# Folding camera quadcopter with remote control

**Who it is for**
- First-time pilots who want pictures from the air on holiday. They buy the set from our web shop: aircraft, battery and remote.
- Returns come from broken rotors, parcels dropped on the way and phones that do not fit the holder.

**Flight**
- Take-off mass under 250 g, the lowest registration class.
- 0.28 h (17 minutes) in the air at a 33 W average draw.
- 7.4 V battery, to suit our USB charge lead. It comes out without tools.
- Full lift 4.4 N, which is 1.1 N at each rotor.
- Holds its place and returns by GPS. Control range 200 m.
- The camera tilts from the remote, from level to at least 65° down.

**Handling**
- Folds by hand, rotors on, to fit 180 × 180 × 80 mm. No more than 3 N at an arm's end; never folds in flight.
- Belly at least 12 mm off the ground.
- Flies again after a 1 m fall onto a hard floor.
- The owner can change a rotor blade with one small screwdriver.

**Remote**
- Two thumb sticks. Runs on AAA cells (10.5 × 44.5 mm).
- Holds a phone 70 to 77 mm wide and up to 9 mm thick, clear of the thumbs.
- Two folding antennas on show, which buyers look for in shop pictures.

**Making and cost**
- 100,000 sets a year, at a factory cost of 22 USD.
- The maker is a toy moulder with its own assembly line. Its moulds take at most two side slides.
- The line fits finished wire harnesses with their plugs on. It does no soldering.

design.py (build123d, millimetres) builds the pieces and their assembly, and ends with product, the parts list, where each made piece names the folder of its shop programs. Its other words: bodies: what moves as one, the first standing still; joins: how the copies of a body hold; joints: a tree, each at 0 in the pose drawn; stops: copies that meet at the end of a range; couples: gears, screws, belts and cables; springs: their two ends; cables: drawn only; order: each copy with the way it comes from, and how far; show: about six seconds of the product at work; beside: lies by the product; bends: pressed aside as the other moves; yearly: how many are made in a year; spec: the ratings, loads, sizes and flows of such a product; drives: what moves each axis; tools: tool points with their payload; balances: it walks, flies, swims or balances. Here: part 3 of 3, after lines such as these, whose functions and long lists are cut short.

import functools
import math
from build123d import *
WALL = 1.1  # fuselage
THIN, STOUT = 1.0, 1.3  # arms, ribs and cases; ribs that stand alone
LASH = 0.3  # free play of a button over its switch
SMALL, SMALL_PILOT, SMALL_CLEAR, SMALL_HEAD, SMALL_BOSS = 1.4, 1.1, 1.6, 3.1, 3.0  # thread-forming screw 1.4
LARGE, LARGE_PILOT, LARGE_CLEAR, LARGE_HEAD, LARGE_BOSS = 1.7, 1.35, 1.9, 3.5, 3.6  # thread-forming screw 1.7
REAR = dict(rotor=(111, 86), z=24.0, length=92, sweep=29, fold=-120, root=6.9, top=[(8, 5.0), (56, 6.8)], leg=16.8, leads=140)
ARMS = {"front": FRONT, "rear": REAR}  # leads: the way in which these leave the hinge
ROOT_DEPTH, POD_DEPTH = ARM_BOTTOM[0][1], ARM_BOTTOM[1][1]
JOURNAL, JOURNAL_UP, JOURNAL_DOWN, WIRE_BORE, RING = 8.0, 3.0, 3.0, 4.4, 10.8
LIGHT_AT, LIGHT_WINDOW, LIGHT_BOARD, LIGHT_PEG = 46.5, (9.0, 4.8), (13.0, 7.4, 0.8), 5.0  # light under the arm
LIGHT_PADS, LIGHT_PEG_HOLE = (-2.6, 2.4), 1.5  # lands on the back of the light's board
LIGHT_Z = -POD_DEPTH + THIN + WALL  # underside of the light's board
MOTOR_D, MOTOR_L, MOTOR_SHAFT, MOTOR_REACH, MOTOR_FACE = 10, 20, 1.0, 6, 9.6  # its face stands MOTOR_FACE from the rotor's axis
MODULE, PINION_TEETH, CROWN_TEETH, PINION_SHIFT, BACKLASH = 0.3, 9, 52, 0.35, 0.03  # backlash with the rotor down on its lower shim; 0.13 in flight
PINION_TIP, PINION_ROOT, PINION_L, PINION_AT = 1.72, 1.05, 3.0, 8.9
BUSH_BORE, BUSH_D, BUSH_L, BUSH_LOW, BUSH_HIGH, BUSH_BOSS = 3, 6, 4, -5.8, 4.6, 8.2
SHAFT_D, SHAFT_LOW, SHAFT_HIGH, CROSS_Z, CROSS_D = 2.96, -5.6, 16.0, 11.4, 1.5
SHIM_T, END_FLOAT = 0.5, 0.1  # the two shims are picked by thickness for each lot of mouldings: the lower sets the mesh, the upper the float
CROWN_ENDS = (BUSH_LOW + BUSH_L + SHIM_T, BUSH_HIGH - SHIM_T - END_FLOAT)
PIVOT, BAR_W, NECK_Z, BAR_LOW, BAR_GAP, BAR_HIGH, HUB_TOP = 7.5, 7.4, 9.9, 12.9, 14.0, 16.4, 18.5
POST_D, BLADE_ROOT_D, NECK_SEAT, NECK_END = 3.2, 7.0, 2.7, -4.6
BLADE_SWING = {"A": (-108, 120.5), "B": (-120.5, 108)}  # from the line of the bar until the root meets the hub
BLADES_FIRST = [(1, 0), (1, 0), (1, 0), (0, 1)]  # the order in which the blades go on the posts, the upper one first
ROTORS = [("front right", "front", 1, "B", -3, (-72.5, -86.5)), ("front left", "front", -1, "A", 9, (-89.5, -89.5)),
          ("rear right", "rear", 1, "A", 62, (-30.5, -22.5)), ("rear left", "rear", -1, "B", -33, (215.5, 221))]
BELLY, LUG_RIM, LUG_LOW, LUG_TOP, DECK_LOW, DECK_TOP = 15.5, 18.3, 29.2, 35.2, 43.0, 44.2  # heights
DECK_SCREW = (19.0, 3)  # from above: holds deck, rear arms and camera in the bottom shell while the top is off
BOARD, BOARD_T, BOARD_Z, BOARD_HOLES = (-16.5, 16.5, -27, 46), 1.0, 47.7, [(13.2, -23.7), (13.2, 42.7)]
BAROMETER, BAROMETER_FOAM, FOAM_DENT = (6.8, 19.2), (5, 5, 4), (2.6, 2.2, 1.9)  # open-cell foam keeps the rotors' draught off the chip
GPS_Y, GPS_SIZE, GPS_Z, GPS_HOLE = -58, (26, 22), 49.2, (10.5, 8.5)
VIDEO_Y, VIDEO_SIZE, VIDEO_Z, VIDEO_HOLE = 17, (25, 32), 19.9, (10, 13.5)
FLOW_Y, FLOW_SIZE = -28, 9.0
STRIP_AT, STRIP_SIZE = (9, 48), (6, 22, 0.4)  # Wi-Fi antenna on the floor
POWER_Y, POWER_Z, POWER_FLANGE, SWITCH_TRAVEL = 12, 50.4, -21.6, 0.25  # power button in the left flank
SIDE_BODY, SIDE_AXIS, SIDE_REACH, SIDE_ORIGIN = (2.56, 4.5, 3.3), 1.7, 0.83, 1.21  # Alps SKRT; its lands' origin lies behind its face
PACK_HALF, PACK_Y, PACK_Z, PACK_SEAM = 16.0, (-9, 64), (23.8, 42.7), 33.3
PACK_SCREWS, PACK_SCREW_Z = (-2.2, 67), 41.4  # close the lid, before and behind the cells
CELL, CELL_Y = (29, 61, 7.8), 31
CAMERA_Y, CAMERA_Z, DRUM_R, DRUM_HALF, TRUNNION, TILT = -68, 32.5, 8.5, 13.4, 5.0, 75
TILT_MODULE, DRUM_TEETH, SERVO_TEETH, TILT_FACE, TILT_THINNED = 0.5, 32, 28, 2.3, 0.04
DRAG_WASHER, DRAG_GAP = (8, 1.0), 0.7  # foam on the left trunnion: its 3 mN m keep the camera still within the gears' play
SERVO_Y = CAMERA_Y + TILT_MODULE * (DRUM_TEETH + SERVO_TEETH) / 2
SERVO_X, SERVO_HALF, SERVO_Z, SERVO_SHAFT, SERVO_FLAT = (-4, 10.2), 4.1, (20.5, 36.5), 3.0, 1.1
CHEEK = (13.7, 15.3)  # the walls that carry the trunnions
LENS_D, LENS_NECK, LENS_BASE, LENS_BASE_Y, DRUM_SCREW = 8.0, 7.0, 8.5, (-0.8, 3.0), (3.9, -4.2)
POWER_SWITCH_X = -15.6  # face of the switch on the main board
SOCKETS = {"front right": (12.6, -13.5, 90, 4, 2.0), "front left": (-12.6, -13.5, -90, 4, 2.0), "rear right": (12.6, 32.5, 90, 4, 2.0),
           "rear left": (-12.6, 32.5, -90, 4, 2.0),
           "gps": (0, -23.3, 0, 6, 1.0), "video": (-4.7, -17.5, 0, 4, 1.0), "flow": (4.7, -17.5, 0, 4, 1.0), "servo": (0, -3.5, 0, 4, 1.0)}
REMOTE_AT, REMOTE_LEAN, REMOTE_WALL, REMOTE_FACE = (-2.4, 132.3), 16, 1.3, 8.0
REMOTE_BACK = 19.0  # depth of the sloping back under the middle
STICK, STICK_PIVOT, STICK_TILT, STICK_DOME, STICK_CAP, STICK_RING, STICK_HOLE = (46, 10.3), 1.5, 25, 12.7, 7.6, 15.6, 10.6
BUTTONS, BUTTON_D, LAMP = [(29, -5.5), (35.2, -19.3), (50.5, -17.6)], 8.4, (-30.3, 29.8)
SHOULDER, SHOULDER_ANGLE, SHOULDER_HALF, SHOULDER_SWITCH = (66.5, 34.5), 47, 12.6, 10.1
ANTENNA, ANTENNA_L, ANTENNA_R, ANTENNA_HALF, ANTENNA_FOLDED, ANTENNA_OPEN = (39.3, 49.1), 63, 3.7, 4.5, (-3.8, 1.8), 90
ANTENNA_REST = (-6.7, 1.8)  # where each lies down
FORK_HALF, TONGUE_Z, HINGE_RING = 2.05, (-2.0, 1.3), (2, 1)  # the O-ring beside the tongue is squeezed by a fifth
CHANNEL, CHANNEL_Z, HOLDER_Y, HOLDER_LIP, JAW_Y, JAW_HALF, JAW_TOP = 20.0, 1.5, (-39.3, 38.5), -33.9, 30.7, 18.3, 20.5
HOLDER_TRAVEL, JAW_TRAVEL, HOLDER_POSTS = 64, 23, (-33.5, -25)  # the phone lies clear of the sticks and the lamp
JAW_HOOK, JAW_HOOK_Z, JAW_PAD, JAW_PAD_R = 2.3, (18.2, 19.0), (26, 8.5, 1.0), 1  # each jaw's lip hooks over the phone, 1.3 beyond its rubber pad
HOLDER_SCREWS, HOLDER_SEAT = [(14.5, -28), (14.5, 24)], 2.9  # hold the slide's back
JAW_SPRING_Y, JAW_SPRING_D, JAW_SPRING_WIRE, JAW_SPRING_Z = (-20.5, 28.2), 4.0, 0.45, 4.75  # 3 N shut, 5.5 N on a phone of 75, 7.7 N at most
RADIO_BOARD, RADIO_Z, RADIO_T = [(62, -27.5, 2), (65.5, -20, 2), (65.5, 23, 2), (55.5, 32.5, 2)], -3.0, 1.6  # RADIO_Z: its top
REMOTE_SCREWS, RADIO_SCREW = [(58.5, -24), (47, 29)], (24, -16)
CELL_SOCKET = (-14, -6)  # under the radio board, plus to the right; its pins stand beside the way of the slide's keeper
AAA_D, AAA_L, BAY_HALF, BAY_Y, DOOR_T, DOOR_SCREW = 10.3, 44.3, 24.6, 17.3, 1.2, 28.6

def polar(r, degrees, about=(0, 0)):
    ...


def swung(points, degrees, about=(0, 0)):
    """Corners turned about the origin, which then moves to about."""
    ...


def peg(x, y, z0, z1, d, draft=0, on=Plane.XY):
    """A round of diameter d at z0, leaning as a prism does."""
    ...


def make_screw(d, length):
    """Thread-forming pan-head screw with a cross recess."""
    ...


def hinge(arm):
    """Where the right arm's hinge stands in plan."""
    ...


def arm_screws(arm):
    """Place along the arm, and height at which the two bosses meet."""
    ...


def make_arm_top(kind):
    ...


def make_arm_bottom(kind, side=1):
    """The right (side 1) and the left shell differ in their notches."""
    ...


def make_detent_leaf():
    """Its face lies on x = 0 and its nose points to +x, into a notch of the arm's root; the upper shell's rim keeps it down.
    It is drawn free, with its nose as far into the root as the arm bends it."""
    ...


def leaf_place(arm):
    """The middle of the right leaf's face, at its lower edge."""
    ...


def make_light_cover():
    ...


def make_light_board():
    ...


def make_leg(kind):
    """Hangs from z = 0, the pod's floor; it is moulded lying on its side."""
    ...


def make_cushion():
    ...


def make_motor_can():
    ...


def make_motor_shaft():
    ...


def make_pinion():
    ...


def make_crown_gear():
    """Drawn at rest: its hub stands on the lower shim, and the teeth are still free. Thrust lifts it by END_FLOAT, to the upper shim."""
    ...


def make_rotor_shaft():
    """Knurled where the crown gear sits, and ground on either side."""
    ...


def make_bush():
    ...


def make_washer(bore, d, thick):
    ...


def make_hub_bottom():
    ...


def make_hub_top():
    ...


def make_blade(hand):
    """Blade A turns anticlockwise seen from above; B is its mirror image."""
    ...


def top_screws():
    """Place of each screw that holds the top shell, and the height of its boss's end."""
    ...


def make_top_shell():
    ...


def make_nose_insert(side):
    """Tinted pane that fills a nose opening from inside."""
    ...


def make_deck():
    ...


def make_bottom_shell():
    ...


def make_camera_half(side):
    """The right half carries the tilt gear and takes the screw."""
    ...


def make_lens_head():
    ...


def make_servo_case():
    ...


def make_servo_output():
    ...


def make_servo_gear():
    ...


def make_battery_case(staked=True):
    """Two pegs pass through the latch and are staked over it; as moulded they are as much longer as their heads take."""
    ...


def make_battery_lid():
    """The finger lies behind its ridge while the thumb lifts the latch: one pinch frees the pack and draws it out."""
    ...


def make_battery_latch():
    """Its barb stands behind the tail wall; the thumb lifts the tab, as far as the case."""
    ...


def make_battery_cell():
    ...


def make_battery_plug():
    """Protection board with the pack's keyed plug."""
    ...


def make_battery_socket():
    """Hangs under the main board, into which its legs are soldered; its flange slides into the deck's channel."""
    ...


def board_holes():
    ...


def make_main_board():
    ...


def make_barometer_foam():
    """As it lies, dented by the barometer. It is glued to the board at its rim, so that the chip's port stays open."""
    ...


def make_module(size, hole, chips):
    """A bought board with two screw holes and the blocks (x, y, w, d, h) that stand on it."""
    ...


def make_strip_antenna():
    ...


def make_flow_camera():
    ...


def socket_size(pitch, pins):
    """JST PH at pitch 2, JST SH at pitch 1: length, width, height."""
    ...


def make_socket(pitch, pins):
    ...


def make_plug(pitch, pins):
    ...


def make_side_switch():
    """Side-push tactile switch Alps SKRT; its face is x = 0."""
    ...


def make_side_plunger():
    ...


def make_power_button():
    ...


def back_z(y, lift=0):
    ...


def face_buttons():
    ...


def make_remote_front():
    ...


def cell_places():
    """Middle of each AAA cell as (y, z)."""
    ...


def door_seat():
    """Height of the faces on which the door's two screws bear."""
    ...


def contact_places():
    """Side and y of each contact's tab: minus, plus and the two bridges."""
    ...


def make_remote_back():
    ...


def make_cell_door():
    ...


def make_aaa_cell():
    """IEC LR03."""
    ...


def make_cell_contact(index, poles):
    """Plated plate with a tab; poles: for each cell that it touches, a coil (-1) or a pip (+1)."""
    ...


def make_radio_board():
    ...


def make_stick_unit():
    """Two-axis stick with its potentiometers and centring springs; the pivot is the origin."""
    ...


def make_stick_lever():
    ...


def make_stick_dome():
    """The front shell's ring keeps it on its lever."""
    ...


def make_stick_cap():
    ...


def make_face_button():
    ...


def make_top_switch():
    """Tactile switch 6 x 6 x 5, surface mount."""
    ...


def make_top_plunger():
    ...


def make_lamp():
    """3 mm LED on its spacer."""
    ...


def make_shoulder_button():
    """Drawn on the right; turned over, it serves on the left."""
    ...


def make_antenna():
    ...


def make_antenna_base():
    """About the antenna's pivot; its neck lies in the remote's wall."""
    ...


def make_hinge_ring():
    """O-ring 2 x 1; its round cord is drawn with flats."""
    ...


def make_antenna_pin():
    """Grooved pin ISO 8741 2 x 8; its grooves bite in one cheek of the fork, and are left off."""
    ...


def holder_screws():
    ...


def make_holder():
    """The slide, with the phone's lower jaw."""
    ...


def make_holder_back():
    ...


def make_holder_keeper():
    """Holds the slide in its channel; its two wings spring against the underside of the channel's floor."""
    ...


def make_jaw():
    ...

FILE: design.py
def make_jaw_pad():
    with BuildPart() as pad:
        with BuildSketch():
            RectangleRounded(*JAW_PAD[:2], JAW_PAD_R)
        extrude(amount=JAW_PAD[2])
    return pad.part


def make_jaw_spring():
    with BuildPart() as spring:
        add(peg(0, 0, 0, JAW_SPRING_Y[1] - JAW_SPRING_Y[0], JAW_SPRING_D))
        add(peg(0, 0, 0, JAW_SPRING_Y[1] - JAW_SPRING_Y[0], JAW_SPRING_D - 2 * JAW_SPRING_WIRE), mode=Mode.SUBTRACT)
    return spring.part


# ---------------------------------------------------------------- where things stand
def at(x=0, y=0, z=0, turn=0):
    return Location((x, y, z), (0, 0, turn))


UPSIDE_DOWN, ALONG_X = Location((0, 0, 0), (180, 0, 0)), Location(Plane.YZ)
SIDES = (1, -1)
REMOTE = at(*REMOTE_AT, REMOTE_BACK * math.cos(math.radians(REMOTE_LEAN))) * Location((0, 0, 0), (REMOTE_LEAN, 0, 0))
CAMERA, SERVO = at(0, CAMERA_Y, CAMERA_Z), at(0, SERVO_Y, CAMERA_Z)
BOARD_TOP = BOARD_Z + BOARD_T
TURNED_OVER = {1: Location(), -1: Location((0, 0, 0), (0, 180, 0))}


def arm_place(k):
    _, kind, side, *_ = ROTORS[k]
    arm = ARMS[kind]
    x, y = hinge(arm)
    return at(side * x, y, arm["z"], arm["sweep"] if side > 0 else 180 - arm["sweep"])


def arm_of(k):
    return ARMS[ROTORS[k][1]]


def pod_place(k):
    return arm_place(k) * at(arm_of(k)["length"])


def motor_place(k):
    return pod_place(k) * at(-MOTOR_FACE) * ALONG_X


def hub_place(k):
    return at(*pod_place(k).position, ROTORS[k][4])


def blade_place(k, j):
    """j = 0 is the blade at the bar's +x end."""
    return at(*(hub_place(k) * at(SIDES[j] * PIVOT)).position, ROTORS[k][5][j])


def leaf_location(k):
    x, y, z = leaf_place(arm_of(k))
    return at(ROTORS[k][2] * x, y, z, 0 if ROTORS[k][2] > 0 else 180)


def socket_place(name):
    x, y, turn, *_ = SOCKETS[name]
    return at(x, y, BOARD_TOP, turn)


def antenna_place(j):
    """j = 0 is the right antenna, which lies under the left one."""
    return REMOTE * TURNED_OVER[-SIDES[j]] * at(-ANTENNA[0], ANTENNA[1])


def shoulder_switch_place(j):
    x, y = polar(-SHOULDER_SWITCH, SHOULDER_ANGLE, SHOULDER)
    return REMOTE * at(SIDES[j] * x, y, RADIO_Z, 90 - SIDES[j] * (90 - SHOULDER_ANGLE))


def stick_place(j):
    return REMOTE * at(SIDES[j] * STICK[0], STICK[1], STICK_PIVOT)


def aaa_place(k):
    """The outer cells point their plus pole to the right, the middle one to the left."""
    way, (y, z) = (1, -1, 1)[k], cell_places()[k]
    return REMOTE * at(way * (BAY_HALF - 1.2 - AAA_L), y, z, 0 if way > 0 else 180) * ALONG_X


def spot(place, *point):
    return [round(v, 3) for v in (place * Location(point or (0, 0, 0))).position]


def way_of(place, *direction):
    return [round(b - a, 5) for a, b in zip(place.position, (place * Location(direction)).position)]


FOUR = range(4)
POWER_SWITCH = at(POWER_SWITCH_X, POWER_Y, BOARD_TOP, 180)
MODULE_SOCKETS = ("video", "flow", "servo")
CELL_PLUG = REMOTE * at(*CELL_SOCKET, RADIO_Z - RADIO_T) * UPSIDE_DOWN
PAD_Z = JAW_HOOK_Z[0] - 0.4 - JAW_PAD[1] / 2

if __name__ == "__main__":
    tops, legs = ({kind: make(kind) for kind in ARMS} for make in (make_arm_top, make_leg))
    blades = {hand: make_blade(hand) for hand in "AB"}
    leaf, cover, light, cushion, can, spindle, pinion = make_detent_leaf(), make_light_cover(), make_light_board(), make_cushion(), make_motor_can(), make_motor_shaft(), make_pinion()
    crown, shaft, bush, hub_bottom, hub_top = make_crown_gear(), make_rotor_shaft(), make_bush(), make_hub_bottom(), make_hub_top()
    cell, aaa, button, shoulder, antenna, base, pin = make_battery_cell(), make_aaa_cell(), make_face_button(), make_shoulder_button(), make_antenna(), make_antenna_base(), make_antenna_pin()
    stick_unit, stick_lever, dome, cap = make_stick_unit(), make_stick_lever(), make_stick_dome(), make_stick_cap()
    side_switch, side_plunger, top_switch, top_plunger = make_side_switch(), make_side_plunger(), make_top_switch(), make_top_plunger()
    arm_socket, arm_plug, small_socket, small_plug = make_socket(2, 4), make_plug(2, 4), make_socket(1, 4), make_plug(1, 4)
    hinge_ring, shim, pad = make_hinge_ring(), make_washer(BUSH_BORE, BUSH_D, SHIM_T), make_jaw_pad()
    light_at = [pod_place(k) * at(-LIGHT_AT) for k in FOUR]
    assembly = Compound(children=[
        at() * make_bottom_shell(),  # Bottom shell-1
        at() * make_deck(),  # Deck-1
        at() * make_top_shell(),  # Top shell-1
        at() * make_nose_insert(1),  # Right nose insert-1
        at() * make_nose_insert(-1),  # Left nose insert-1
        *[at(x, y, DECK_LOW - 1.3 if k < 4 else z - 1.2) * UPSIDE_DOWN * make_screw(LARGE, 8) for k, (x, y, z) in enumerate(top_screws())],  # Shell screw
        *[at(way * DECK_SCREW[0], DECK_SCREW[1], DECK_TOP) * make_screw(LARGE, 6) for way in SIDES],  # Deck screw
        *[leaf_location(k) * leaf for k in FOUR],  # Detent leaf
        *[arm_place(k) * tops["front"] for k in (0, 1)],  # Front arm top
        *[arm_place(k) * tops["rear"] for k in (2, 3)],  # Rear arm top
        arm_place(0) * make_arm_bottom("front", 1),  # Front arm bottom-1
        arm_place(1) * make_arm_bottom("front", -1),  # Left front arm bottom-1
        arm_place(2) * make_arm_bottom("rear", 1),  # Rear arm bottom-1
        arm_place(3) * make_arm_bottom("rear", -1),  # Left rear arm bottom-1
        *[arm_place(k) * at(s, 0, z - WALL) * UPSIDE_DOWN * make_screw(SMALL, 4.5) for k in FOUR for s, z in arm_screws(arm_of(k))],  # Arm screw
        *[pod_place(k) * at(z=-POD_DEPTH) * legs["front"] for k in (0, 1)],  # Front leg
        *[pod_place(k) * at(z=-POD_DEPTH) * legs["rear"] for k in (2, 3)],  # Rear leg
        *[pod_place(k) * at(z=-arm_of(k)["z"]) * cushion for k in FOUR],  # Cushion
        *[place * cover for place in light_at],  # Light cover
        *[place * at(z=LIGHT_Z + LIGHT_BOARD[2]) * UPSIDE_DOWN * light for place in light_at[:2]],  # Red light board
        *[place * at(z=LIGHT_Z + LIGHT_BOARD[2]) * UPSIDE_DOWN * light for place in light_at[2:]],  # Green light board
        *[motor_place(k) * can for k in (0, 3)],  # Motor can
        *[motor_place(k) * spindle for k in (0, 3)],  # Motor shaft
        *[motor_place(k) * can for k in (1, 2)],  # Reverse motor can
        *[motor_place(k) * spindle for k in (1, 2)],  # Reverse motor shaft
        *[pod_place(k) * at(-PINION_AT) * ALONG_X * pinion for k in FOUR],  # Pinion
        *[pod_place(k) * crown for k in FOUR],  # Crown gear
        *[pod_place(k) * at(z=z) * bush for k in FOUR for z in (BUSH_LOW, BUSH_HIGH)],  # Bush
        *[pod_place(k) * at(z=z) * shim for k in FOUR for z in (CROWN_ENDS[0] - SHIM_T, CROWN_ENDS[1])],  # Shim
        *[hub_place(k) * shaft for k in FOUR],  # Rotor shaft
        *[hub_place(k) * hub_bottom for k in FOUR],  # Hub bottom
        *[hub_place(k) * hub_top for k in FOUR],  # Hub top
        *[hub_place(k) * at(0, NECK_SEAT, CROSS_Z, 90) * ALONG_X * make_screw(SMALL, 7) for k in FOUR],  # Cross screw
        *[hub_place(k) * at(way * PIVOT, 0, BAR_LOW) * UPSIDE_DOWN * make_screw(SMALL, 4) for k in FOUR for way in SIDES],  # Blade screw
        *[blade_place(k, j) * blades["A"] for k in (1, 2) for j in (0, 1)],  # Blade A
        *[blade_place(k, j) * blades["B"] for k in (0, 3) for j in (0, 1)],  # Blade B
        at(z=BOARD_Z) * make_main_board(),  # Main board-1
        at(*BAROMETER, BOARD_TOP) * make_barometer_foam(),  # Barometer foam-1
        *[at(x, y, BOARD_TOP) * make_screw(SMALL, 4.5) for x, y in board_holes()],  # Board screw
        *[socket_place(name) * arm_socket for name, *_ in ROTORS],  # Arm socket
        *[socket_place(name) * arm_plug for name, *_ in ROTORS],  # Arm plug
        *[socket_place(name) * small_socket for name in MODULE_SOCKETS],  # Module socket
        *[socket_place(name) * small_plug for name in MODULE_SOCKETS],  # Module plug
        socket_place("gps") * make_socket(1, 6),  # GPS socket-1
        socket_place("gps") * make_plug(1, 6),  # GPS plug-1
        POWER_SWITCH * side_switch,  # Side switch-1
        POWER_SWITCH * side_plunger,  # Side plunger-1
        at(0, POWER_Y, POWER_Z) * make_power_button(),  # Power button-1
        at(0, GPS_Y, GPS_Z) * make_module(GPS_SIZE, GPS_HOLE, [(0, -1.5, 15, 15, 4), (0, 9, 8, 3, 2.5)]),  # GPS module-1
        at(0, VIDEO_Y, VIDEO_Z) * make_module(VIDEO_SIZE, VIDEO_HOLE, [(0, 0, 10, 10, 1.2), (-3, 10.5, 12, 7, 1.6), (2, -13.5, 11, 3.5, 1.2), (9, 2, 4, 4, 1.8)]),  # Video module-1
        *[at(way * hole[0], y + way * hole[1], z + 1) * make_screw(SMALL, 4) for y, z, hole in ((GPS_Y, GPS_Z, GPS_HOLE), (VIDEO_Y, VIDEO_Z, VIDEO_HOLE)) for way in SIDES],  # Module screw
        at(*STRIP_AT, BELLY + WALL) * make_strip_antenna(),  # Wi-Fi antenna-1
        at(0, FLOW_Y, BELLY + WALL) * make_flow_camera(),  # Flow camera-1
        CAMERA * make_camera_half(1),  # Camera right half-1
        CAMERA * make_camera_half(-1),  # Camera left half-1
        CAMERA * make_lens_head(),  # Lens head-1
        CAMERA * at(-WALL, *DRUM_SCREW) * at(turn=180) * ALONG_X * make_screw(SMALL, 4.5),  # Camera screw-1
        CAMERA * at(DRAG_GAP - CHEEK[0] - DRAG_WASHER[1]) * ALONG_X * make_washer(TRUNNION, *DRAG_WASHER),  # Drag washer-1
        SERVO * make_servo_case(),  # Servo case-1
        SERVO * make_servo_output(),  # Servo output-1
        SERVO * make_servo_gear(),  # Servo gear-1
        at() * make_battery_socket(),  # Battery socket-1
        at() * make_battery_case(),  # Battery case-1
        at() * make_battery_lid(),  # Battery lid-1
        at() * make_battery_latch(),  # Battery latch-1
        *[at(0, y, PACK_SCREW_Z) * make_screw(SMALL, 4.5) for y in PACK_SCREWS],  # Battery screw
        *[at(0, CELL_Y, PACK_Z[0] + THIN + k * CELL[2]) * cell for k in (0, 1)],  # Battery cell
        at() * make_battery_plug(),  # Protection board-1
        REMOTE * make_remote_back(),  # Remote back-1
        REMOTE * make_remote_front(),  # Remote front-1
        *[REMOTE * at(way * x, y, RADIO_Z - RADIO_T - 1.3) * UPSIDE_DOWN * make_screw(LARGE, 7) for x, y in REMOTE_SCREWS for way in SIDES],  # Remote screw
        REMOTE * at(z=RADIO_Z - RADIO_T) * make_radio_board(),  # Radio board-1
        *[REMOTE * at(way * RADIO_SCREW[0], RADIO_SCREW[1], RADIO_Z - RADIO_T) * UPSIDE_DOWN * make_screw(LARGE, 6) for way in SIDES],  # Radio screw
        CELL_PLUG * make_socket(2, 2),  # Cell socket-1
        CELL_PLUG * make_plug(2, 2),  # Cell plug-1
        *[stick_place(j) * stick_unit for j in (0, 1)],  # Stick unit
        *[stick_place(j) * stick_lever for j in (0, 1)],  # Stick lever
        *[stick_place(j) * dome for j in (0, 1)],  # Stick dome
        *[stick_place(j) * cap for j in (0, 1)],  # Stick cap
        *[REMOTE * at(x, y) * button for x, y in face_buttons()],  # Face button
        *[REMOTE * at(x, y, RADIO_Z) * top_switch for x, y in face_buttons()],  # Top switch
        *[REMOTE * at(x, y, RADIO_Z) * top_plunger for x, y in face_buttons()],  # Top plunger
        *[REMOTE * TURNED_OVER[way] * shoulder for way in SIDES],  # Shoulder button
        *[shoulder_switch_place(j) * side_switch for j in (0, 1)],  # Side switch
        *[shoulder_switch_place(j) * side_plunger for j in (0, 1)],  # Side plunger
        REMOTE * at(*LAMP, RADIO_Z) * make_lamp(),  # Lamp-1
        *[antenna_place(j) * base for j in (0, 1)],  # Antenna base
        *[antenna_place(j) * at(turn=ANTENNA_FOLDED[j]) * antenna for j in (0, 1)],  # Antenna
        *[antenna_place(j) * at(z=(TONGUE_Z[1] + FORK_HALF) / 2) * hinge_ring for j in (0, 1)],  # Hinge ring
        *[antenna_place(j) * at(z=-4) * pin for j in (0, 1)],  # Antenna pin
        REMOTE * make_holder(),  # Phone slide-1
        REMOTE * make_holder_back(),  # Slide back-1

        *[REMOTE * at(x, y, HOLDER_SEAT) * UPSIDE_DOWN * make_screw(SMALL, 3.5) for x, y in holder_screws()],  # Slide screw
        REMOTE * make_holder_keeper(),  # Slide keeper-1
        *[REMOTE * at(0, y, CHANNEL_Z - 2.4) * UPSIDE_DOWN * make_screw(SMALL, 4) for y in HOLDER_POSTS],  # Keeper screw
        REMOTE * make_jaw(),  # Phone jaw-1
        *[REMOTE * at(0, y, PAD_Z, turn) * Location(Plane.XZ) * pad for y, turn in ((HOLDER_LIP - 0.05, 180), (JAW_Y + 0.05, 0))],  # Jaw pad
        REMOTE * at(0, JAW_SPRING_Y[1], JAW_SPRING_Z) * Location(Plane.XZ) * make_jaw_spring(),  # Jaw spring-1
        REMOTE * make_cell_contact(0, {0: -1}),  # Minus contact-1
        REMOTE * make_cell_contact(1, {2: 1}),  # Plus contact-1
        REMOTE * make_cell_contact(2, {0: 1, 1: -1}),  # Right cell bridge-1
        REMOTE * make_cell_contact(3, {1: 1, 2: -1}),  # Left cell bridge-1
        *[aaa_place(k) * aaa for k in range(3)],  # AAA cell
        REMOTE * make_cell_door(),  # Cell door-1
        *[REMOTE * at(way * DOOR_SCREW, BAY_Y, door_seat()) * UPSIDE_DOWN * make_screw(SMALL, 5) for way in SIDES],  # Door screw
    ])


# ---------------------------------------------------------------- the product
def made(name, material, finish, **more):
    return {name: {"folder": name.lower().replace(" ", "_"), "material": material, "finish": finish, **more}}


def bought(names, what, material, finish, *grams):
    return {name: {"bought": what, "material": material, "finish": finish, "grams": g} for name, g in zip(names.split(", "), grams)}


def copies(name, *numbers):
    return [f"{name}-{n}" for n in numbers]


GREY, DARK, BLACK = "#55575d plastic", "#3a3b40 plastic", "#232326 plastic"
SCREWS = {"Shell screw": "1.7x8", "Arm screw": "1.4x4.5", "Cross screw": "1.4x7", "Blade screw": "1.4x4", "Board screw": "1.4x4.5",
          "Module screw": "1.4x4", "Camera screw": "1.4x4.5", "Deck screw": "1.7x6", "Battery screw": "1.4x4.5", "Slide screw": "1.4x3.5",
          "Remote screw": "1.7x7", "Radio screw": "1.7x6", "Keeper screw": "1.4x4", "Door screw": "1.4x5"}
pieces = {name: {"bought": f"TAPPING {size}", "finish": "blackened steel"} for name, size in SCREWS.items()}
for entry in [
    *[made(name, "ABS", GREY)
      for name in ("Top shell", "Deck", "Front arm top", "Rear arm top", "Front arm bottom", "Rear arm bottom", "Left front arm bottom",
                   "Left rear arm bottom", "Front leg", "Rear leg", "Battery lid", "Power button")],
    made("Battery case", "ABS", GREY, set=True),
    *[made(name, "ABS", DARK) for name in ("Bottom shell", "Camera right half", "Camera left half")],
    *[made(name, "ABS", BLACK)
      for name in ("Hub bottom", "Hub top", "Remote front", "Remote back", "Cell door", "Stick dome", "Stick cap", "Face button",
                   "Shoulder button", "Antenna", "Antenna base", "Phone slide", "Slide back", "Phone jaw")],
    made("Blade A", "PP", DARK), made("Blade B", "PP", DARK), made("Right nose insert", "PC", "#101014 plastic"),
    made("Left nose insert", "PC", "#101014 plastic"), made("Light cover", "PC", "clear"),
    made("Crown gear", "acetal (POM)", "white plastic"), made("Servo gear", "acetal (POM)", "white plastic"),
    made("Pinion", "PA6", "white plastic"),
    made("Detent leaf", "stainless spring steel 301", "stainless steel", flexible=True),
    made("Slide keeper", "acetal (POM)", BLACK, flexible=True),
    made("Battery latch", "ABS", GREY, flexible=True),
    made("Cushion", "rubber", "black rubber"), made("Jaw pad", "rubber", "black rubber"),
    made("Rotor shaft", "cold-heading steel C10C", "steel"),
    made("Jaw spring", "spring steel", "steel"),
    *[made(name, "FR4", "green") for name in ("Main board", "Radio board", "Red light board", "Green light board")],
    *[bought(names, f"coreless motor 10 x 20, {hand}, shaft 1 with knurled end, 7.4 V 15 W, 48000 rpm", "steel, nickel plated", "nickel", 7.8, 0.2)
      for names, hand in (("Motor can, Motor shaft", "clockwise, red and blue leads"),
                          ("Reverse motor can, Reverse motor shaft", "anticlockwise, white and black leads"))],
    bought("Shim", "shim ring 3 x 6 x 0.5, steel, DIN 988", "steel", "steel", 0.08),
    bought("Drag washer", "foam washer 5 x 8 x 1", "foam", "black rubber", 0.01),
    bought("Barometer foam", "open-cell foam pad 5 x 5 x 4", "foam", "black rubber", 0.01),
    bought("Bush", "sintered bronze bush 3 x 6 x 4", "sintered bronze SINT-A50, oil-soaked", "bronze", 0.56),
    bought("Servo case, Servo output", "micro servo 2 g, 5 V, 0.02 N m, with potentiometer", "plastic", "black plastic", 1.9, 0.1),
    bought("Lens head", "camera head 1080p, M7 lens, on a flat cable", "plastic and glass", "black plastic", 1.2),
    bought("Video module", "5 GHz Wi-Fi video module 5 V 1.5 W", "circuit board", "black plastic", 4),
    bought("Wi-Fi antenna", "self-adhesive 5 GHz strip antenna 22 x 6, on a coaxial lead", "polyimide and copper", "black plastic", 0.3),
    bought("GPS module", "GPS and compass module 3.3 V, 15 mm patch antenna", "circuit board and ceramic", "blue plastic", 5.5),
    bought("Flow camera", "optical flow camera module 5 V, 3.3 V serial lines", "plastic and glass", "black plastic", 0.6),
    bought("Battery cell", "lithium polymer pouch cell 782961, 3.7 V, 1300 mAh, 10C", "foil pouch, lithium polymer", "silver foil", 27),
    bought("Protection board", "2S protection board 12 A with thermistor and keyed 3-blade plug", "circuit board", "black plastic", 2.5),
    bought("Battery socket", "keyed 3-blade battery socket 15 A, right angle, board mount, with flange", "PA6 and plated brass", "black plastic", 1.4),
    bought("Arm socket", "JST PH socket B4B-PH, 4 pins", "PA6", "white plastic", 0.25),
    bought("Arm plug", "JST PH plug PHR-4", "PA6", "white plastic", 0.2),
    bought("Cell socket", "JST PH socket B2B-PH, 2 pins", "PA6", "white plastic", 0.15),
    bought("Cell plug", "JST PH plug PHR-2", "PA6", "white plastic", 0.1),
    bought("Module socket", "JST SH socket BM04B, 4 pins", "PA6", "beige plastic", 0.08),
    bought("Module plug", "JST SH plug SHR-04", "PA6", "white plastic", 0.05),
    bought("GPS socket", "JST SH socket BM06B, 6 pins", "PA6", "beige plastic", 0.1),
    bought("GPS plug", "JST SH plug SHR-06", "PA6", "white plastic", 0.07),
    bought("Side switch, Side plunger", "tactile switch Alps SKRTLBE010 4.5 x 3.4, side push, surface mount, 1.6 N", "PA6", "black plastic", 0.12, 0.01),
    bought("Top switch, Top plunger", "tactile switch 6 x 6 x 5, surface mount, 1.6 N", "PA6", "black plastic", 0.25, 0.03),
    bought("Stick unit, Stick lever", "two-axis joystick 13 x 13, 2 x 10k, spring centred", "steel and PA6", "zinc steel", 3, 0.3),
    bought("Lamp", "red LED 3 mm on a spacer", "epoxy", "#501010 plastic", 0.15),
    bought("Minus contact", "AAA battery contact plate with coil spring and barbed tab", "steel, nickel plated", "nickel", 0.35),
    bought("Plus contact", "AAA battery contact plate with pip and barbed tab", "steel, nickel plated", "nickel", 0.25),
    bought("Right cell bridge, Left cell bridge", "AAA double battery contact plate with coil spring and barbed tab", "steel, nickel plated",
           "nickel", 0.6, 0.6),
    bought("Antenna pin", "grooved pin ISO 8741 2 x 8", "steel", "steel", 0.2),
    {"AAA cell": {"bought": "CELL AAA", "grams": 11.5}, "Hinge ring": {"bought": "ORING 2x1"}},
]:
    pieces.update(entry)

UP, DOWN = [0, 0, 1], [0, 0, -1]
FACE_UP, FACE_DOWN, FACE_AHEAD = way_of(REMOTE, 0, 0, 1), way_of(REMOTE, 0, 0, -1), way_of(REMOTE, 0, 1, 0)
RATIO, THRUST = CROWN_TEETH / PINION_TEETH, 1.1  # newtons of one rotor at full speed
bodies, joins, joints, stops, couples, drives, bends, order = {"fuselage": []}, [], [], [], [], [], [], []


def put(names, way=None, travel=25):
    return {"put": [names] if isinstance(names, str) else names, **({"from": way, "travel": travel} if way else {})}


def group(name, *steps):
    order.append({"group": name, "steps": list(steps)})


def blade_name(k, j):
    return f"Blade {ROTORS[k][3]}-{2 * (k // 2) + j + 1}"


def wrapped(angle):
    return (angle + 180) % 360 - 180


def stowed(k):
    """The turn of a rotor that lays its blades back along the arm, on the side that stays outside."""
    _, kind, side, _, _, blades = ROTORS[k]
    return round(wrapped(arm_place(k).orientation.Z + 180 + side * (-20 if kind == "rear" else 24) - (blades[0] + wrapped(blades[1] - blades[0]) / 2)), 1)


def spread(k, j):
    """The swing that brings a blade in line with its bar."""
    return round(wrapped(ROTORS[k][4] + 180 * j - ROTORS[k][5][j]), 1)


for k, (name, kind, side, hand, _, _) in enumerate(ROTORS):
    n, arm, place, word = k + 1, ARMS[kind], arm_place(k), kind.capitalize()
    top, leg = (f"{word} {piece}-{k % 2 + 1}" for piece in ("arm top", "leg"))
    bottom = f"{word if side > 0 else 'Left ' + kind} arm bottom-1"
    lamp = f"{'Red' if kind == 'front' else 'Green'} light board-{k % 2 + 1}"
    low_bush, high_bush, screws, pins = f"Bush-{2 * n - 1}", f"Bush-{2 * n}", copies("Arm screw", 3 * n - 2, 3 * n - 1,
                                                                                     3 * n), copies("Blade screw", 2 * n - 1, 2 * n)
    can, spindle = (f"{'Reverse motor' if hand == 'A' else 'Motor'} {part}-{k // 2 + 1}" for part in ("can", "shaft"))
    pinion, crown, shaft, leaf = (f"{piece}-{n}" for piece in ("Pinion", "Crown gear", "Rotor shaft", "Detent leaf"))
    shims = copies("Shim", 2 * n - 1, 2 * n)
    along, fold = way_of(place, 1, 0, 0), side * arm["fold"]
    bodies |= {f"{name} arm": [bottom, top, leg, f"Cushion-{n}", f"Light cover-{n}", lamp, can, low_bush, high_bush, *screws],
               f"{name} armature": [spindle, pinion],
               f"{name} rotor": [shaft, crown, *shims, f"Hub bottom-{n}", f"Hub top-{n}", f"Cross screw-{n}", *pins],
               **{f"{name} blade {j + 1}": [blade_name(k, j)] for j in (0, 1)}}
    joins += [[low_bush, bottom, "press"], [high_bush, top, "press"], [leg, bottom, "glue"], [f"Cushion-{n}", leg, "press"],
              [can, bottom, "glue"], [pinion, spindle, "press"], [crown, shaft, "press"],
              [f"Arm socket-{n}", "Main board-1", "solder"], [f"Arm plug-{n}", f"Arm socket-{n}", "press"]]
    rear = k % 2 + 2
    after = {f"{ROTORS[rear][0]} rotor": stowed(rear), **({f"{ROTORS[rear][0]} fold": side * REAR["fold"]} if kind == "front" else {})}
    joints += [{"name": f"{name} fold", "type": "hinge", "on": "fuselage", "moves": f"{name} arm", "at": spot(place), "axis": UP,
                "range": sorted([0, fold]), "after": after, "holds_by": [leaf, bottom], "lifted": True},
               {"name": f"{name} rotor", "type": "hinge", "on": f"{name} arm", "moves": f"{name} rotor", "at": spot(pod_place(k)), "axis": UP},
               {"name": f"{name} motor", "type": "hinge", "on": f"{name} arm", "moves": f"{name} armature", "at": spot(motor_place(k)),
                "axis": along},
               *[{"name": f"{name} blade {j + 1}", "type": "hinge", "on": f"{name} rotor", "moves": f"{name} blade {j + 1}",
                  "at": spot(blade_place(k, j), 0, 0, (BAR_GAP + BAR_HIGH) / 2), "axis": UP,
                  "range": [spread(k, j) + end for end in BLADE_SWING[hand]], "after": {f"{name} blade {2 - j}": spread(k, 1 - j)},
                  "holds_by": "load"} for j in (0, 1)]]
    stops += [{"joint": f"{name} blade {j + 1}", "at": spread(k, j) + end, "between": [blade_name(k, j), f"Hub bottom-{n}"]} for j in (0, 1)
              for end in BLADE_SWING[hand]]
    shell = "Deck-1" if kind == "front" else "Bottom shell-1"
    stops += [{"joint": f"{name} fold", "at": 0, "between": [top, shell]}, {"joint": f"{name} fold", "at": fold, "between": [bottom, shell]}]
    bends.append([leaf, bottom])
    couples.append({"follows": f"{name} motor", "drive": f"{name} rotor", "ratio": RATIO, "between": [pinion, crown]})
    drives.append({"joint": f"{name} rotor", "by": [can, spindle], "rated": 0.01, "peak": 0.014, "speed": 7000 * 6})  # at 1.5 A and 2 A
    group(f"{name} motor", put([can, spindle]), put(pinion, along, 8))
    group(f"{name} shaft", put(shaft), put(crown, DOWN, 14), put(shims[1], UP, 14))
    group(f"{name} arm top", put(top), put(high_bush, DOWN, 15))
    group(f"{name} arm", put(bottom), put([low_bush, f"Light cover-{n}"], UP), put([lamp, shims[0]], UP), put(f"@{name} motor", UP),
          put(f"@{name} shaft", UP), put(f"@{name} arm top", UP, 30),
          put(screws, DOWN), put(leg, DOWN), put(f"Cushion-{n}", DOWN))
    group(f"{name} rotor", put(f"Hub top-{n}"), *[put(blade_name(k, j), DOWN, 12) for j in BLADES_FIRST[k]], put(f"Hub bottom-{n}", DOWN, 15),
          put(pins, DOWN))

# camera, power button and battery
bodies |= {"camera": ["Camera right half-1", "Camera left half-1", "Lens head-1", "Camera screw-1", "Drag washer-1"],
           "servo output": ["Servo output-1", "Servo gear-1"], "power button": ["Power button-1", "Side plunger-1"]}
joints += [{"name": "camera tilt", "type": "hinge", "on": "fuselage", "moves": "camera", "at": spot(CAMERA), "axis": [1, 0, 0],
            "range": [0, TILT]},
           {"name": "servo", "type": "hinge", "on": "fuselage", "moves": "servo output", "at": spot(SERVO), "axis": [1, 0, 0]}]
couples.append({"follows": "servo", "drive": "camera tilt", "ratio": -DRUM_TEETH / SERVO_TEETH,
                "between": ["Servo gear-1", "Camera right half-1"]})
drives.append({"joint": "camera tilt", "by": ["Servo case-1", "Servo output-1"], "rated": 0.01, "peak": 0.02, "speed": 30})
joins += [["Servo gear-1", "Servo output-1", "press"], ["Flow camera-1", "Bottom shell-1", "glue"],
          ["Wi-Fi antenna-1", "Bottom shell-1", "glue"],
          ["Right nose insert-1", "Top shell-1", "glue"], ["Left nose insert-1", "Top shell-1", "glue"],
          ["Battery socket-1", "Main board-1", "solder"], ["Battery case-1", "Battery latch-1", "stake"],
          ["Battery latch-1", "Bottom shell-1", "snap"],
          ["Battery cell-1", "Battery case-1", "glue"], ["Battery cell-2", "Battery cell-1", "glue"],
          ["Side switch-1", "Main board-1", "solder"], ["Barometer foam-1", "Main board-1", "glue"],
          ["GPS socket-1", "Main board-1", "solder"], ["GPS plug-1", "GPS socket-1", "press"],
          *[join for n in (1, 2, 3)
            for join in ([f"Module socket-{n}", "Main board-1", "solder"], [f"Module plug-{n}", f"Module socket-{n}", "press"])]]


def push_button(name, cap, switch, plunger, place, way, shell):
    """A cap that rests on its switch, whose own dome pushes it back; the shell keeps it in."""
    bodies[name] = [cap, plunger]
    joints.append({"name": name, "type": "slide", "on": "fuselage", "moves": name, "at": spot(place), "axis": way,
                   "range": [-LASH, SWITCH_TRAVEL], "holds_by": "hand"})
    stops.extend([{"joint": name, "at": -LASH, "between": [cap, shell]}, {"joint": name, "at": SWITCH_TRAVEL, "between": [plunger, switch]}])


push_button("power button", "Power button-1", "Side switch-1", "Side plunger-1", at(POWER_SWITCH_X, POWER_Y, POWER_Z), [1, 0, 0], "Top shell-1")

# remote control
for n, (x, y) in enumerate(face_buttons(), 1):
    push_button(f"face button {n}", f"Face button-{n}", f"Top switch-{n}", f"Top plunger-{n}", REMOTE * at(x, y, REMOTE_FACE), FACE_DOWN,
                "Remote front-1")
    joins.append([f"Top switch-{n}", "Radio board-1", "solder"])
for j, name in enumerate(("right", "left")):
    n = j + 1
    push_button(f"{name} shoulder button", f"Shoulder button-{n}", f"Side switch-{n + 1}", f"Side plunger-{n + 1}",
                shoulder_switch_place(j) * at(z=SIDE_AXIS), way_of(shoulder_switch_place(j), -1, 0, 0), "Remote front-1")
    bodies |= {f"{name} stick": [f"Stick lever-{n}", f"Stick dome-{n}", f"Stick cap-{n}"],
               f"{name} antenna": [f"Antenna-{n}", f"Antenna pin-{n}"]}
    joints += [{"name": f"{name} stick", "type": "ball", "on": "fuselage", "moves": f"{name} stick", "at": spot(stick_place(j)), "axis": FACE_UP,
                "range": [-STICK_TILT, STICK_TILT], "holds_by": "hand"},
               {"name": f"{name} antenna", "type": "hinge", "on": "fuselage", "moves": f"{name} antenna", "at": spot(antenna_place(j)),
                "axis": way_of(antenna_place(j), 0, 0, 1),
                "range": [ANTENNA_REST[j] - ANTENNA_FOLDED[j], ANTENNA_OPEN - ANTENNA_FOLDED[j]],
                "holds_by": [f"Hinge ring-{n}", f"Antenna-{n}"], **({} if j else {"after": {"left antenna": 80}})}]
    joins += [[f"Stick unit-{n}", "Radio board-1", "solder"], [f"Side switch-{n + 1}", "Radio board-1", "solder"],
              [f"Stick dome-{n}", f"Stick lever-{n}", "press"],
              [f"Stick cap-{n}", f"Stick dome-{n}", "glue"], [f"Antenna pin-{n}", f"Antenna-{n}", "press"]]
    group(f"{name} antenna", put(f"Antenna base-{n}"), put(f"Hinge ring-{n}", way_of(antenna_place(j), 0, 0, 1), 10),
          put(f"Antenna-{n}", FACE_AHEAD), put(f"Antenna pin-{n}", FACE_UP, 15))
CONTACTS = ["Minus contact-1", "Plus contact-1", "Right cell bridge-1", "Left cell bridge-1"]
bodies |= {"phone slide": ["Phone slide-1", "Slide back-1", "Slide keeper-1", "Keeper screw-1", "Keeper screw-2", "Jaw spring-1", "Jaw pad-1",
                           *copies("Slide screw", 1, 2, 3, 4)],
           "phone jaw": ["Phone jaw-1", "Jaw pad-2"]}
joints += [{"name": "phone slide", "type": "slide", "on": "fuselage", "moves": "phone slide", "at": spot(REMOTE, 0, 0, JAW_SPRING_Z),
            "axis": FACE_AHEAD, "range": [0, HOLDER_TRAVEL],
            "after": {"left antenna": 80, "right antenna": 85}, "holds_by": ["Slide keeper-1", "Remote front-1"]},
           {"name": "phone jaw", "type": "slide", "on": "phone slide", "moves": "phone jaw", "at": spot(REMOTE, 0, JAW_Y, JAW_SPRING_Z),
            "axis": FACE_AHEAD, "range": [0, JAW_TRAVEL],
            "after": {"left antenna": 80, "right antenna": 85}}]
stops += [{"joint": joint, "at": end, "between": pair}
          for joint, travel,
          pair in (("phone slide", HOLDER_TRAVEL, ["Phone slide-1", "Remote front-1"]),
                   ("phone jaw", JAW_TRAVEL, ["Phone jaw-1", "Phone slide-1"])) for end in (0, travel)]
bends.append(["Slide keeper-1", "Remote front-1"])
joins += [["Jaw pad-1", "Phone slide-1", "glue"], ["Jaw pad-2", "Phone jaw-1", "glue"], ["Lamp-1", "Radio board-1", "solder"],
          ["Cell socket-1", "Radio board-1", "solder"], ["Cell plug-1", "Cell socket-1", "press"],
          *[[contact, "Remote back-1", "press"] for contact in CONTACTS]]

group("camera", put("Camera right half-1"), put("Lens head-1", [-1, 0, 0]), put("Camera left half-1", [-1, 0, 0]),
      put("Camera screw-1", [-1, 0, 0]), put("Drag washer-1", [-1, 0, 0], 10))
group("servo", put(["Servo case-1", "Servo output-1"]), put("Servo gear-1", [1, 0, 0], 10))
group("camera unit", put("@camera"), put("@servo", [0, 1, 0], 10))
group("main board", put("Main board-1"), put([*copies("Arm socket", 1, 2, 3, 4), *copies("Module socket", 1, 2, 3), "GPS socket-1"], UP),
      put(["Side switch-1", "Side plunger-1"], UP), put("Battery socket-1", DOWN))
group("top shell", put("Top shell-1"), {"put": ["Right nose insert-1", "Left nose insert-1"], "path": [[0, 3, 0], [0, 0, -20]]})
group("battery", put("Battery case-1"), put("Battery latch-1", DOWN), put(["Battery cell-1", "Protection board-1"], UP), put("Battery cell-2", UP),
      put("Battery lid-1", UP), put(copies("Battery screw", 1, 2), UP))
group("phone jaw", put("Phone jaw-1"), put("Jaw pad-2", way_of(REMOTE, 0, -1, 0), 10))
group("phone holder", put("Phone slide-1"), put("Jaw pad-1", FACE_AHEAD, 10),
      {"put": ["@phone jaw"], "path": [way_of(REMOTE, 0, 3, 0), way_of(REMOTE, 0, 0, -25)]}, put("Jaw spring-1", FACE_DOWN),
      put("Slide back-1", FACE_DOWN), put(copies("Slide screw", 1, 2, 3, 4), FACE_DOWN))
group("radio board", put("Radio board-1"), put("Lamp-1", FACE_UP), put("Cell socket-1", FACE_DOWN),
      *[put([f"Top switch-{n}", f"Top plunger-{n}"], FACE_UP) for n in range(1, 7)],
      *[put([f"Side switch-{n}", f"Side plunger-{n}"], FACE_UP) for n in (2, 3)],
      *[put([f"Stick unit-{n}", f"Stick lever-{n}"], FACE_UP) for n in (1, 2)], put(copies("Stick dome", 1, 2), FACE_UP),
      put(copies("Stick cap", 1, 2), FACE_UP))
group("remote back", put("Remote back-1"), put(CONTACTS, FACE_DOWN))
group("remote", put("Remote front-1"), put("@phone holder", FACE_UP), put("Slide keeper-1", FACE_DOWN),
      put(copies("Keeper screw", 1, 2), FACE_DOWN), put(copies("Face button", *range(1, 7)), FACE_DOWN),
      put(copies("Shoulder button", 1, 2), FACE_DOWN), put("@right antenna", FACE_DOWN), put("@left antenna", FACE_DOWN),
      put("@radio board", FACE_DOWN, 35), put(copies("Radio screw", 1, 2), FACE_DOWN), put("Cell plug-1", FACE_DOWN),
      put("@remote back", FACE_DOWN, 35), put(copies("Remote screw", 1, 2, 3, 4), FACE_DOWN, 35),
      *[put(f"AAA cell-{n}", FACE_DOWN) for n in (1, 2, 3)], put("Cell door-1", FACE_DOWN), put(copies("Door screw", 1, 2), FACE_DOWN))
order += [put("Bottom shell-1"),
          put(["Video module-1", "Wi-Fi antenna-1", "Flow camera-1", "Detent leaf-3", "Detent leaf-4"], UP, 35),
          put(copies("Module screw", 3, 4), UP, 35), put("@camera unit", UP, 30),
          put("@rear right arm", UP, 45), put("@rear left arm", UP, 45), put("Deck-1", UP, 30), put(copies("Deck screw", 1, 2), UP),
          put(["GPS module-1", "Detent leaf-1", "Detent leaf-2"], UP), put(copies("Module screw", 1, 2), UP),
          put("@main board", UP), put(copies("Board screw", 1, 2, 3, 4), UP), put("Power button-1", UP), put("@front right arm", UP, 60),
          put("@front left arm", UP, 60), put("Barometer foam-1", UP),
          put([*copies("Arm plug", 1, 2, 3, 4), *copies("Module plug", 1, 2, 3), "GPS plug-1"], UP), put("@top shell", UP, 30),
          put(copies("Shell screw", *range(1, 8)), DOWN, 35),
          *[step for k, (name, *_) in enumerate(ROTORS)
            for step in (put(f"@{name} rotor", UP, 15), put(f"Cross screw-{k + 1}", way_of(hub_place(k), 0, 1, 0), 12))],
          put("@battery", [0, 1, 0], 82), put("@remote", UP, 50)]


def cable(d, colour, *corners):
    """A lead through the corners (body, point), which it rounds at a little over three diameters."""
    points, through = [Vector(p) for _, p in corners], []
    for k, (body, _) in enumerate(corners):
        come, go = ((points[i + 1] - points[i]).normalized() for i in (max(k - 1, 0), min(k, len(points) - 2)))
        reach = max(3.1 * d, 1) * math.tan(math.radians(come.get_angle(go)) / 2)
        ends = [(points[k] - come * reach, come), (points[k] + go * reach, go)] if reach > 0.15 else [(points[k], (come + go).normalized())]
        through += [[body, [round(v, 3) for v in p], [round(v, 4) for v in way]] for p, way in ends]
    return {"d": d, "finish": f"{colour} plastic", "through": through}


def fixed(*points):
    return [("fuselage", p) for p in points]


def plug_top(name, pin=None):
    """Where the leads enter a plug, or the lead of one pin."""
    _, _, _, pins, pitch = SOCKETS[name]
    return spot(socket_place(name), 0 if pin is None else (pin - (pins - 1) / 2) * pitch, 0, socket_size(pitch, pins)[2] + 0.6)


def arm_lead(k, pin):
    """Pin 0 is the light's 5 V and pin 3 its return, 1 is the motor's plus and 2 its return, alike in all four arms.
    All four rise through the hollow journal, where they twist as the arm folds, and leave by the gap in its ring."""
    name, kind, side, hand, *_ = ROTORS[k]
    arm, place, lane = ARMS[kind], arm_place(k), (-1.42, -0.56, 0.56, 1.42)[pin]
    way, level, end = math.copysign(1, lane), 59.5, plug_top(name, pin)
    if pin in (1, 2):
        d, start = 1.1, [(arm["length"] - MOTOR_FACE - MOTOR_L, way * 2.3, 0), (11, way * 2.3, 0)]
    else:
        s = arm["length"] - LIGHT_AT + LIGHT_PADS[0]
        d, start = 0.6, [(s, way * LIGHT_PADS[1], LIGHT_Z + LIGHT_BOARD[2]), (s, way * LIGHT_PADS[1], -1.5), (s - 12, way * 3.3, 0),
                         (11, way * 3.3, 0)]
    inside = [(f"{name} arm", spot(place, *p)) for p in (*start, (4.8, lane, 0), (0, lane, 0))]
    aft, over = side * lane, arm["z"] + arm["top"][0][1] + JOURNAL_UP + 1
    run = [(x, y, over) for x, y in swung([(0, -aft), ((10 if kind == "front" else 6.8) + 0.5 * aft, -aft)], arm["leads"], hinge(arm))]
    if kind == "rear":
        run += [(19.4, hinge(arm)[1] + 1.8 + aft, over), (19.4, hinge(arm)[1] + 1.6 * aft, level)]
    colour = ("yellow", *(("white", "black") if hand == "A" else ("red", "blue")), "green")[pin]
    return cable(d, colour, *inside, *fixed(*[(side * x, y, z) for x, y, z in run], (*end[:2], level), end))


def module_lead(d, name, level, *way):
    """From a module along way, up to level, and down into its plug."""
    end = plug_top(name)
    return cable(d, "black", *fixed(*way, (*way[-1][:2], level), (*end[:2], level), end))


# Rails: VBAT, 7.4 V from the two cells through the protection board (12 A) and the socket under the main board into its planes, 3.5 A in hover
#   and 8.5 A at most; 5 V 1 A from a step-down converter on the main board, which the power button turns on; 3.3 V 0.3 A from a regulator behind it.
# The pack is charged out of the aircraft, from a USB lead on its own plug, whose middle blade is the tap between the cells.
# Each rotor motor, 1.05 A in hover: VBAT and a low-side MOSFET with its diode, on the two middle leads of its arm's plug. A 20 milliohm shunt
#   under each MOSFET goes to an analogue input: the processor reads it in every pulse, holds the mean to the plug's 2 A, and turns off a
#   motor whose current shows it blocked for 0.1 s. Clockwise motors drive blades B, reverse motors blades A. No brakes, no encoders.
# Each arm's light, 20 mA: 5 V and a switched return, on the two outer leads of that plug.
# Tilt servo: 5 V 0.2 A and a pulse line. Video module: 5 V 0.3 A and a serial line. One cable each, to a socket of the main board.
# Flow camera: 5 V and a serial line, likewise; these three like plugs share one pin-out. GPS with compass: 3.3 V and serial lines, on six pins.
# Camera head: flat cable to the video module. Wi-Fi antenna: coaxial lead to it. Gyro, barometer and radio sit on the main board.
# Stop: the remote's stop button, held for 3 s, has the processor drop all four gates; pull-downs keep them low in reset.
# Remote: 4.5 V from three AAA cells, 50 mA, on two leads to a plug under the radio board, behind a diode; the red button wakes the processor,
#   which alone feeds the sticks. Its 2.4 GHz radio has an amplifier and a chip antenna; the video goes by 5 GHz, clear of it.
#   The two folding antennas are dummies, as is usual on such remotes.
SERVO_BACK = SERVO_Y + SERVO_HALF
cables = [arm_lead(k, pin) for k in FOUR for pin in range(4)]
cables += [cable(1.5, colour, *fixed((x, CELL_Y - CELL[1] / 2, z), (x, PACK_Y[0] + 4, z))) for z in (28.7, 39)
           for x, colour in ((7, "red"), (-7, "black"))]
cables += [module_lead(1.1, "video", 57.6, (-9.5, VIDEO_Y - VIDEO_SIZE[1] / 2, VIDEO_Z + 0.5), (-9.5, -21, 21), (-6.3, -30, 26)),
           module_lead(1.1, "flow", 57.6, (0, -30, BELLY + WALL + 4.5)), module_lead(1.1, "servo", 59.3, (6.3, SERVO_BACK, 27), (6.3, -30, 27)),
           module_lead(1.3, "gps", 59.8, (0, GPS_Y + 10.5, GPS_Z + 2.2), (0, -41.5, GPS_Z + 2.2)),
           cable(0.2, "orange", ("camera", spot(CAMERA, 0, 0.8, 0)), ("camera", spot(CAMERA, 0, DRUM_R + 1.4, 0)),
                 *fixed((0.5, CAMERA_Y + DRUM_R + 1.4, 42), (2, -44, 42), (2, -44, 22.8), (2, -24, 22.8), (9.8, -19, 22.8), (9.8, -6, 22.4),
                        (3, -2, VIDEO_Z + 1.7), (3, VIDEO_Y - 15.25, VIDEO_Z + 1.7))),
           cable(0.8, "grey", *fixed((7.4, VIDEO_Y + 4, VIDEO_Z + 2.2), (7.2, 36, VIDEO_Z + 2.2), (9, 44, 20.4),
                                     (STRIP_AT[0], STRIP_AT[1] + 4, BELLY + WALL + STRIP_SIZE[2])))]
for (way, y), colour in zip(contact_places()[1::-1], ("red", "black")):
    (x, row), z, mouth = (CELL_SOCKET[0] + way, CELL_SOCKET[1]), back_z(y, DOOR_T + AAA_D + 2.2), RADIO_Z - RADIO_T - socket_size(2, 2)[2] - 0.6
    cables.append(cable(0.8, colour, *fixed(*[spot(REMOTE, *p)
                                              for p in ((way * (BAY_HALF - 0.1), y, z), (way * 32, y, z), (way * 32, row, mouth - 2.8),
                                                        (x, row, mouth - 2.8), (x, row, mouth))])))

NAMES = [name for name, *_ in ROTORS]
SPIN = {f"{name} rotor": 720 if hand == "A" else -720 for name, _, _, hand, *_ in ROTORS}
folds = lambda ks, f: {f"{NAMES[k]} fold": f * ROTORS[k][2] * arm_of(k)["fold"] for k in ks}
product = {
    "name": "Folding GPS camera quadcopter with remote control", "yearly": 100000, "balances": True,
    "pieces": pieces, "bodies": bodies, "joins": joins, "joints": joints, "stops": stops, "couples": couples, "drives": drives, "bends": bends,
    "order": order,
    "springs": [{"copy": "Jaw spring-1", "from": ["phone slide", spot(REMOTE, 0, JAW_SPRING_Y[1], JAW_SPRING_Z)],
                 "to": ["phone jaw", spot(REMOTE, 0, JAW_SPRING_Y[0], JAW_SPRING_Z)]}],
    "cables": cables, "beside": ["Remote back-1"], "tools": [{"on": "Lens head-1", "at": spot(CAMERA, 0, -10.2, 0), "payload_kg": 0}],
    "show": [{"move": {f"{NAMES[k]} rotor": stowed(k) for k in FOUR}, "seconds": 0.5}, {"move": folds((2, 3), 1), "seconds": 0.7},
             {"move": folds((0, 1), 1), "seconds": 0.7},
             {"move": folds((0, 1), 0), "seconds": 0.7}, {"move": {**folds((2, 3), 0), "left antenna": 80}, "seconds": 0.7},
             {"move": {**{f"{NAMES[k]} blade {j + 1}": spread(k, j) for k in FOUR for j in (0, 1)}, "right antenna": 85}, "seconds": 0.6},
             {"light": True, "move": {**SPIN, "camera tilt": TILT, "left stick.tilt": 20, "phone slide": HOLDER_TRAVEL, "phone jaw": JAW_TRAVEL},
              "seconds": 2.6, "steady": True}],
    "spec": {"grams": 370, "volts": 7.4, "watts": 33, "run_hours": 0.28,  # mass estimated: aircraft 230, remote with cells 140
             "loads": [{"on": f"Hub top-{k + 1}", "newtons": THRUST, "way": UP, "at": spot(pod_place(k), 0, 0, HUB_TOP)} for k in FOUR]},
}
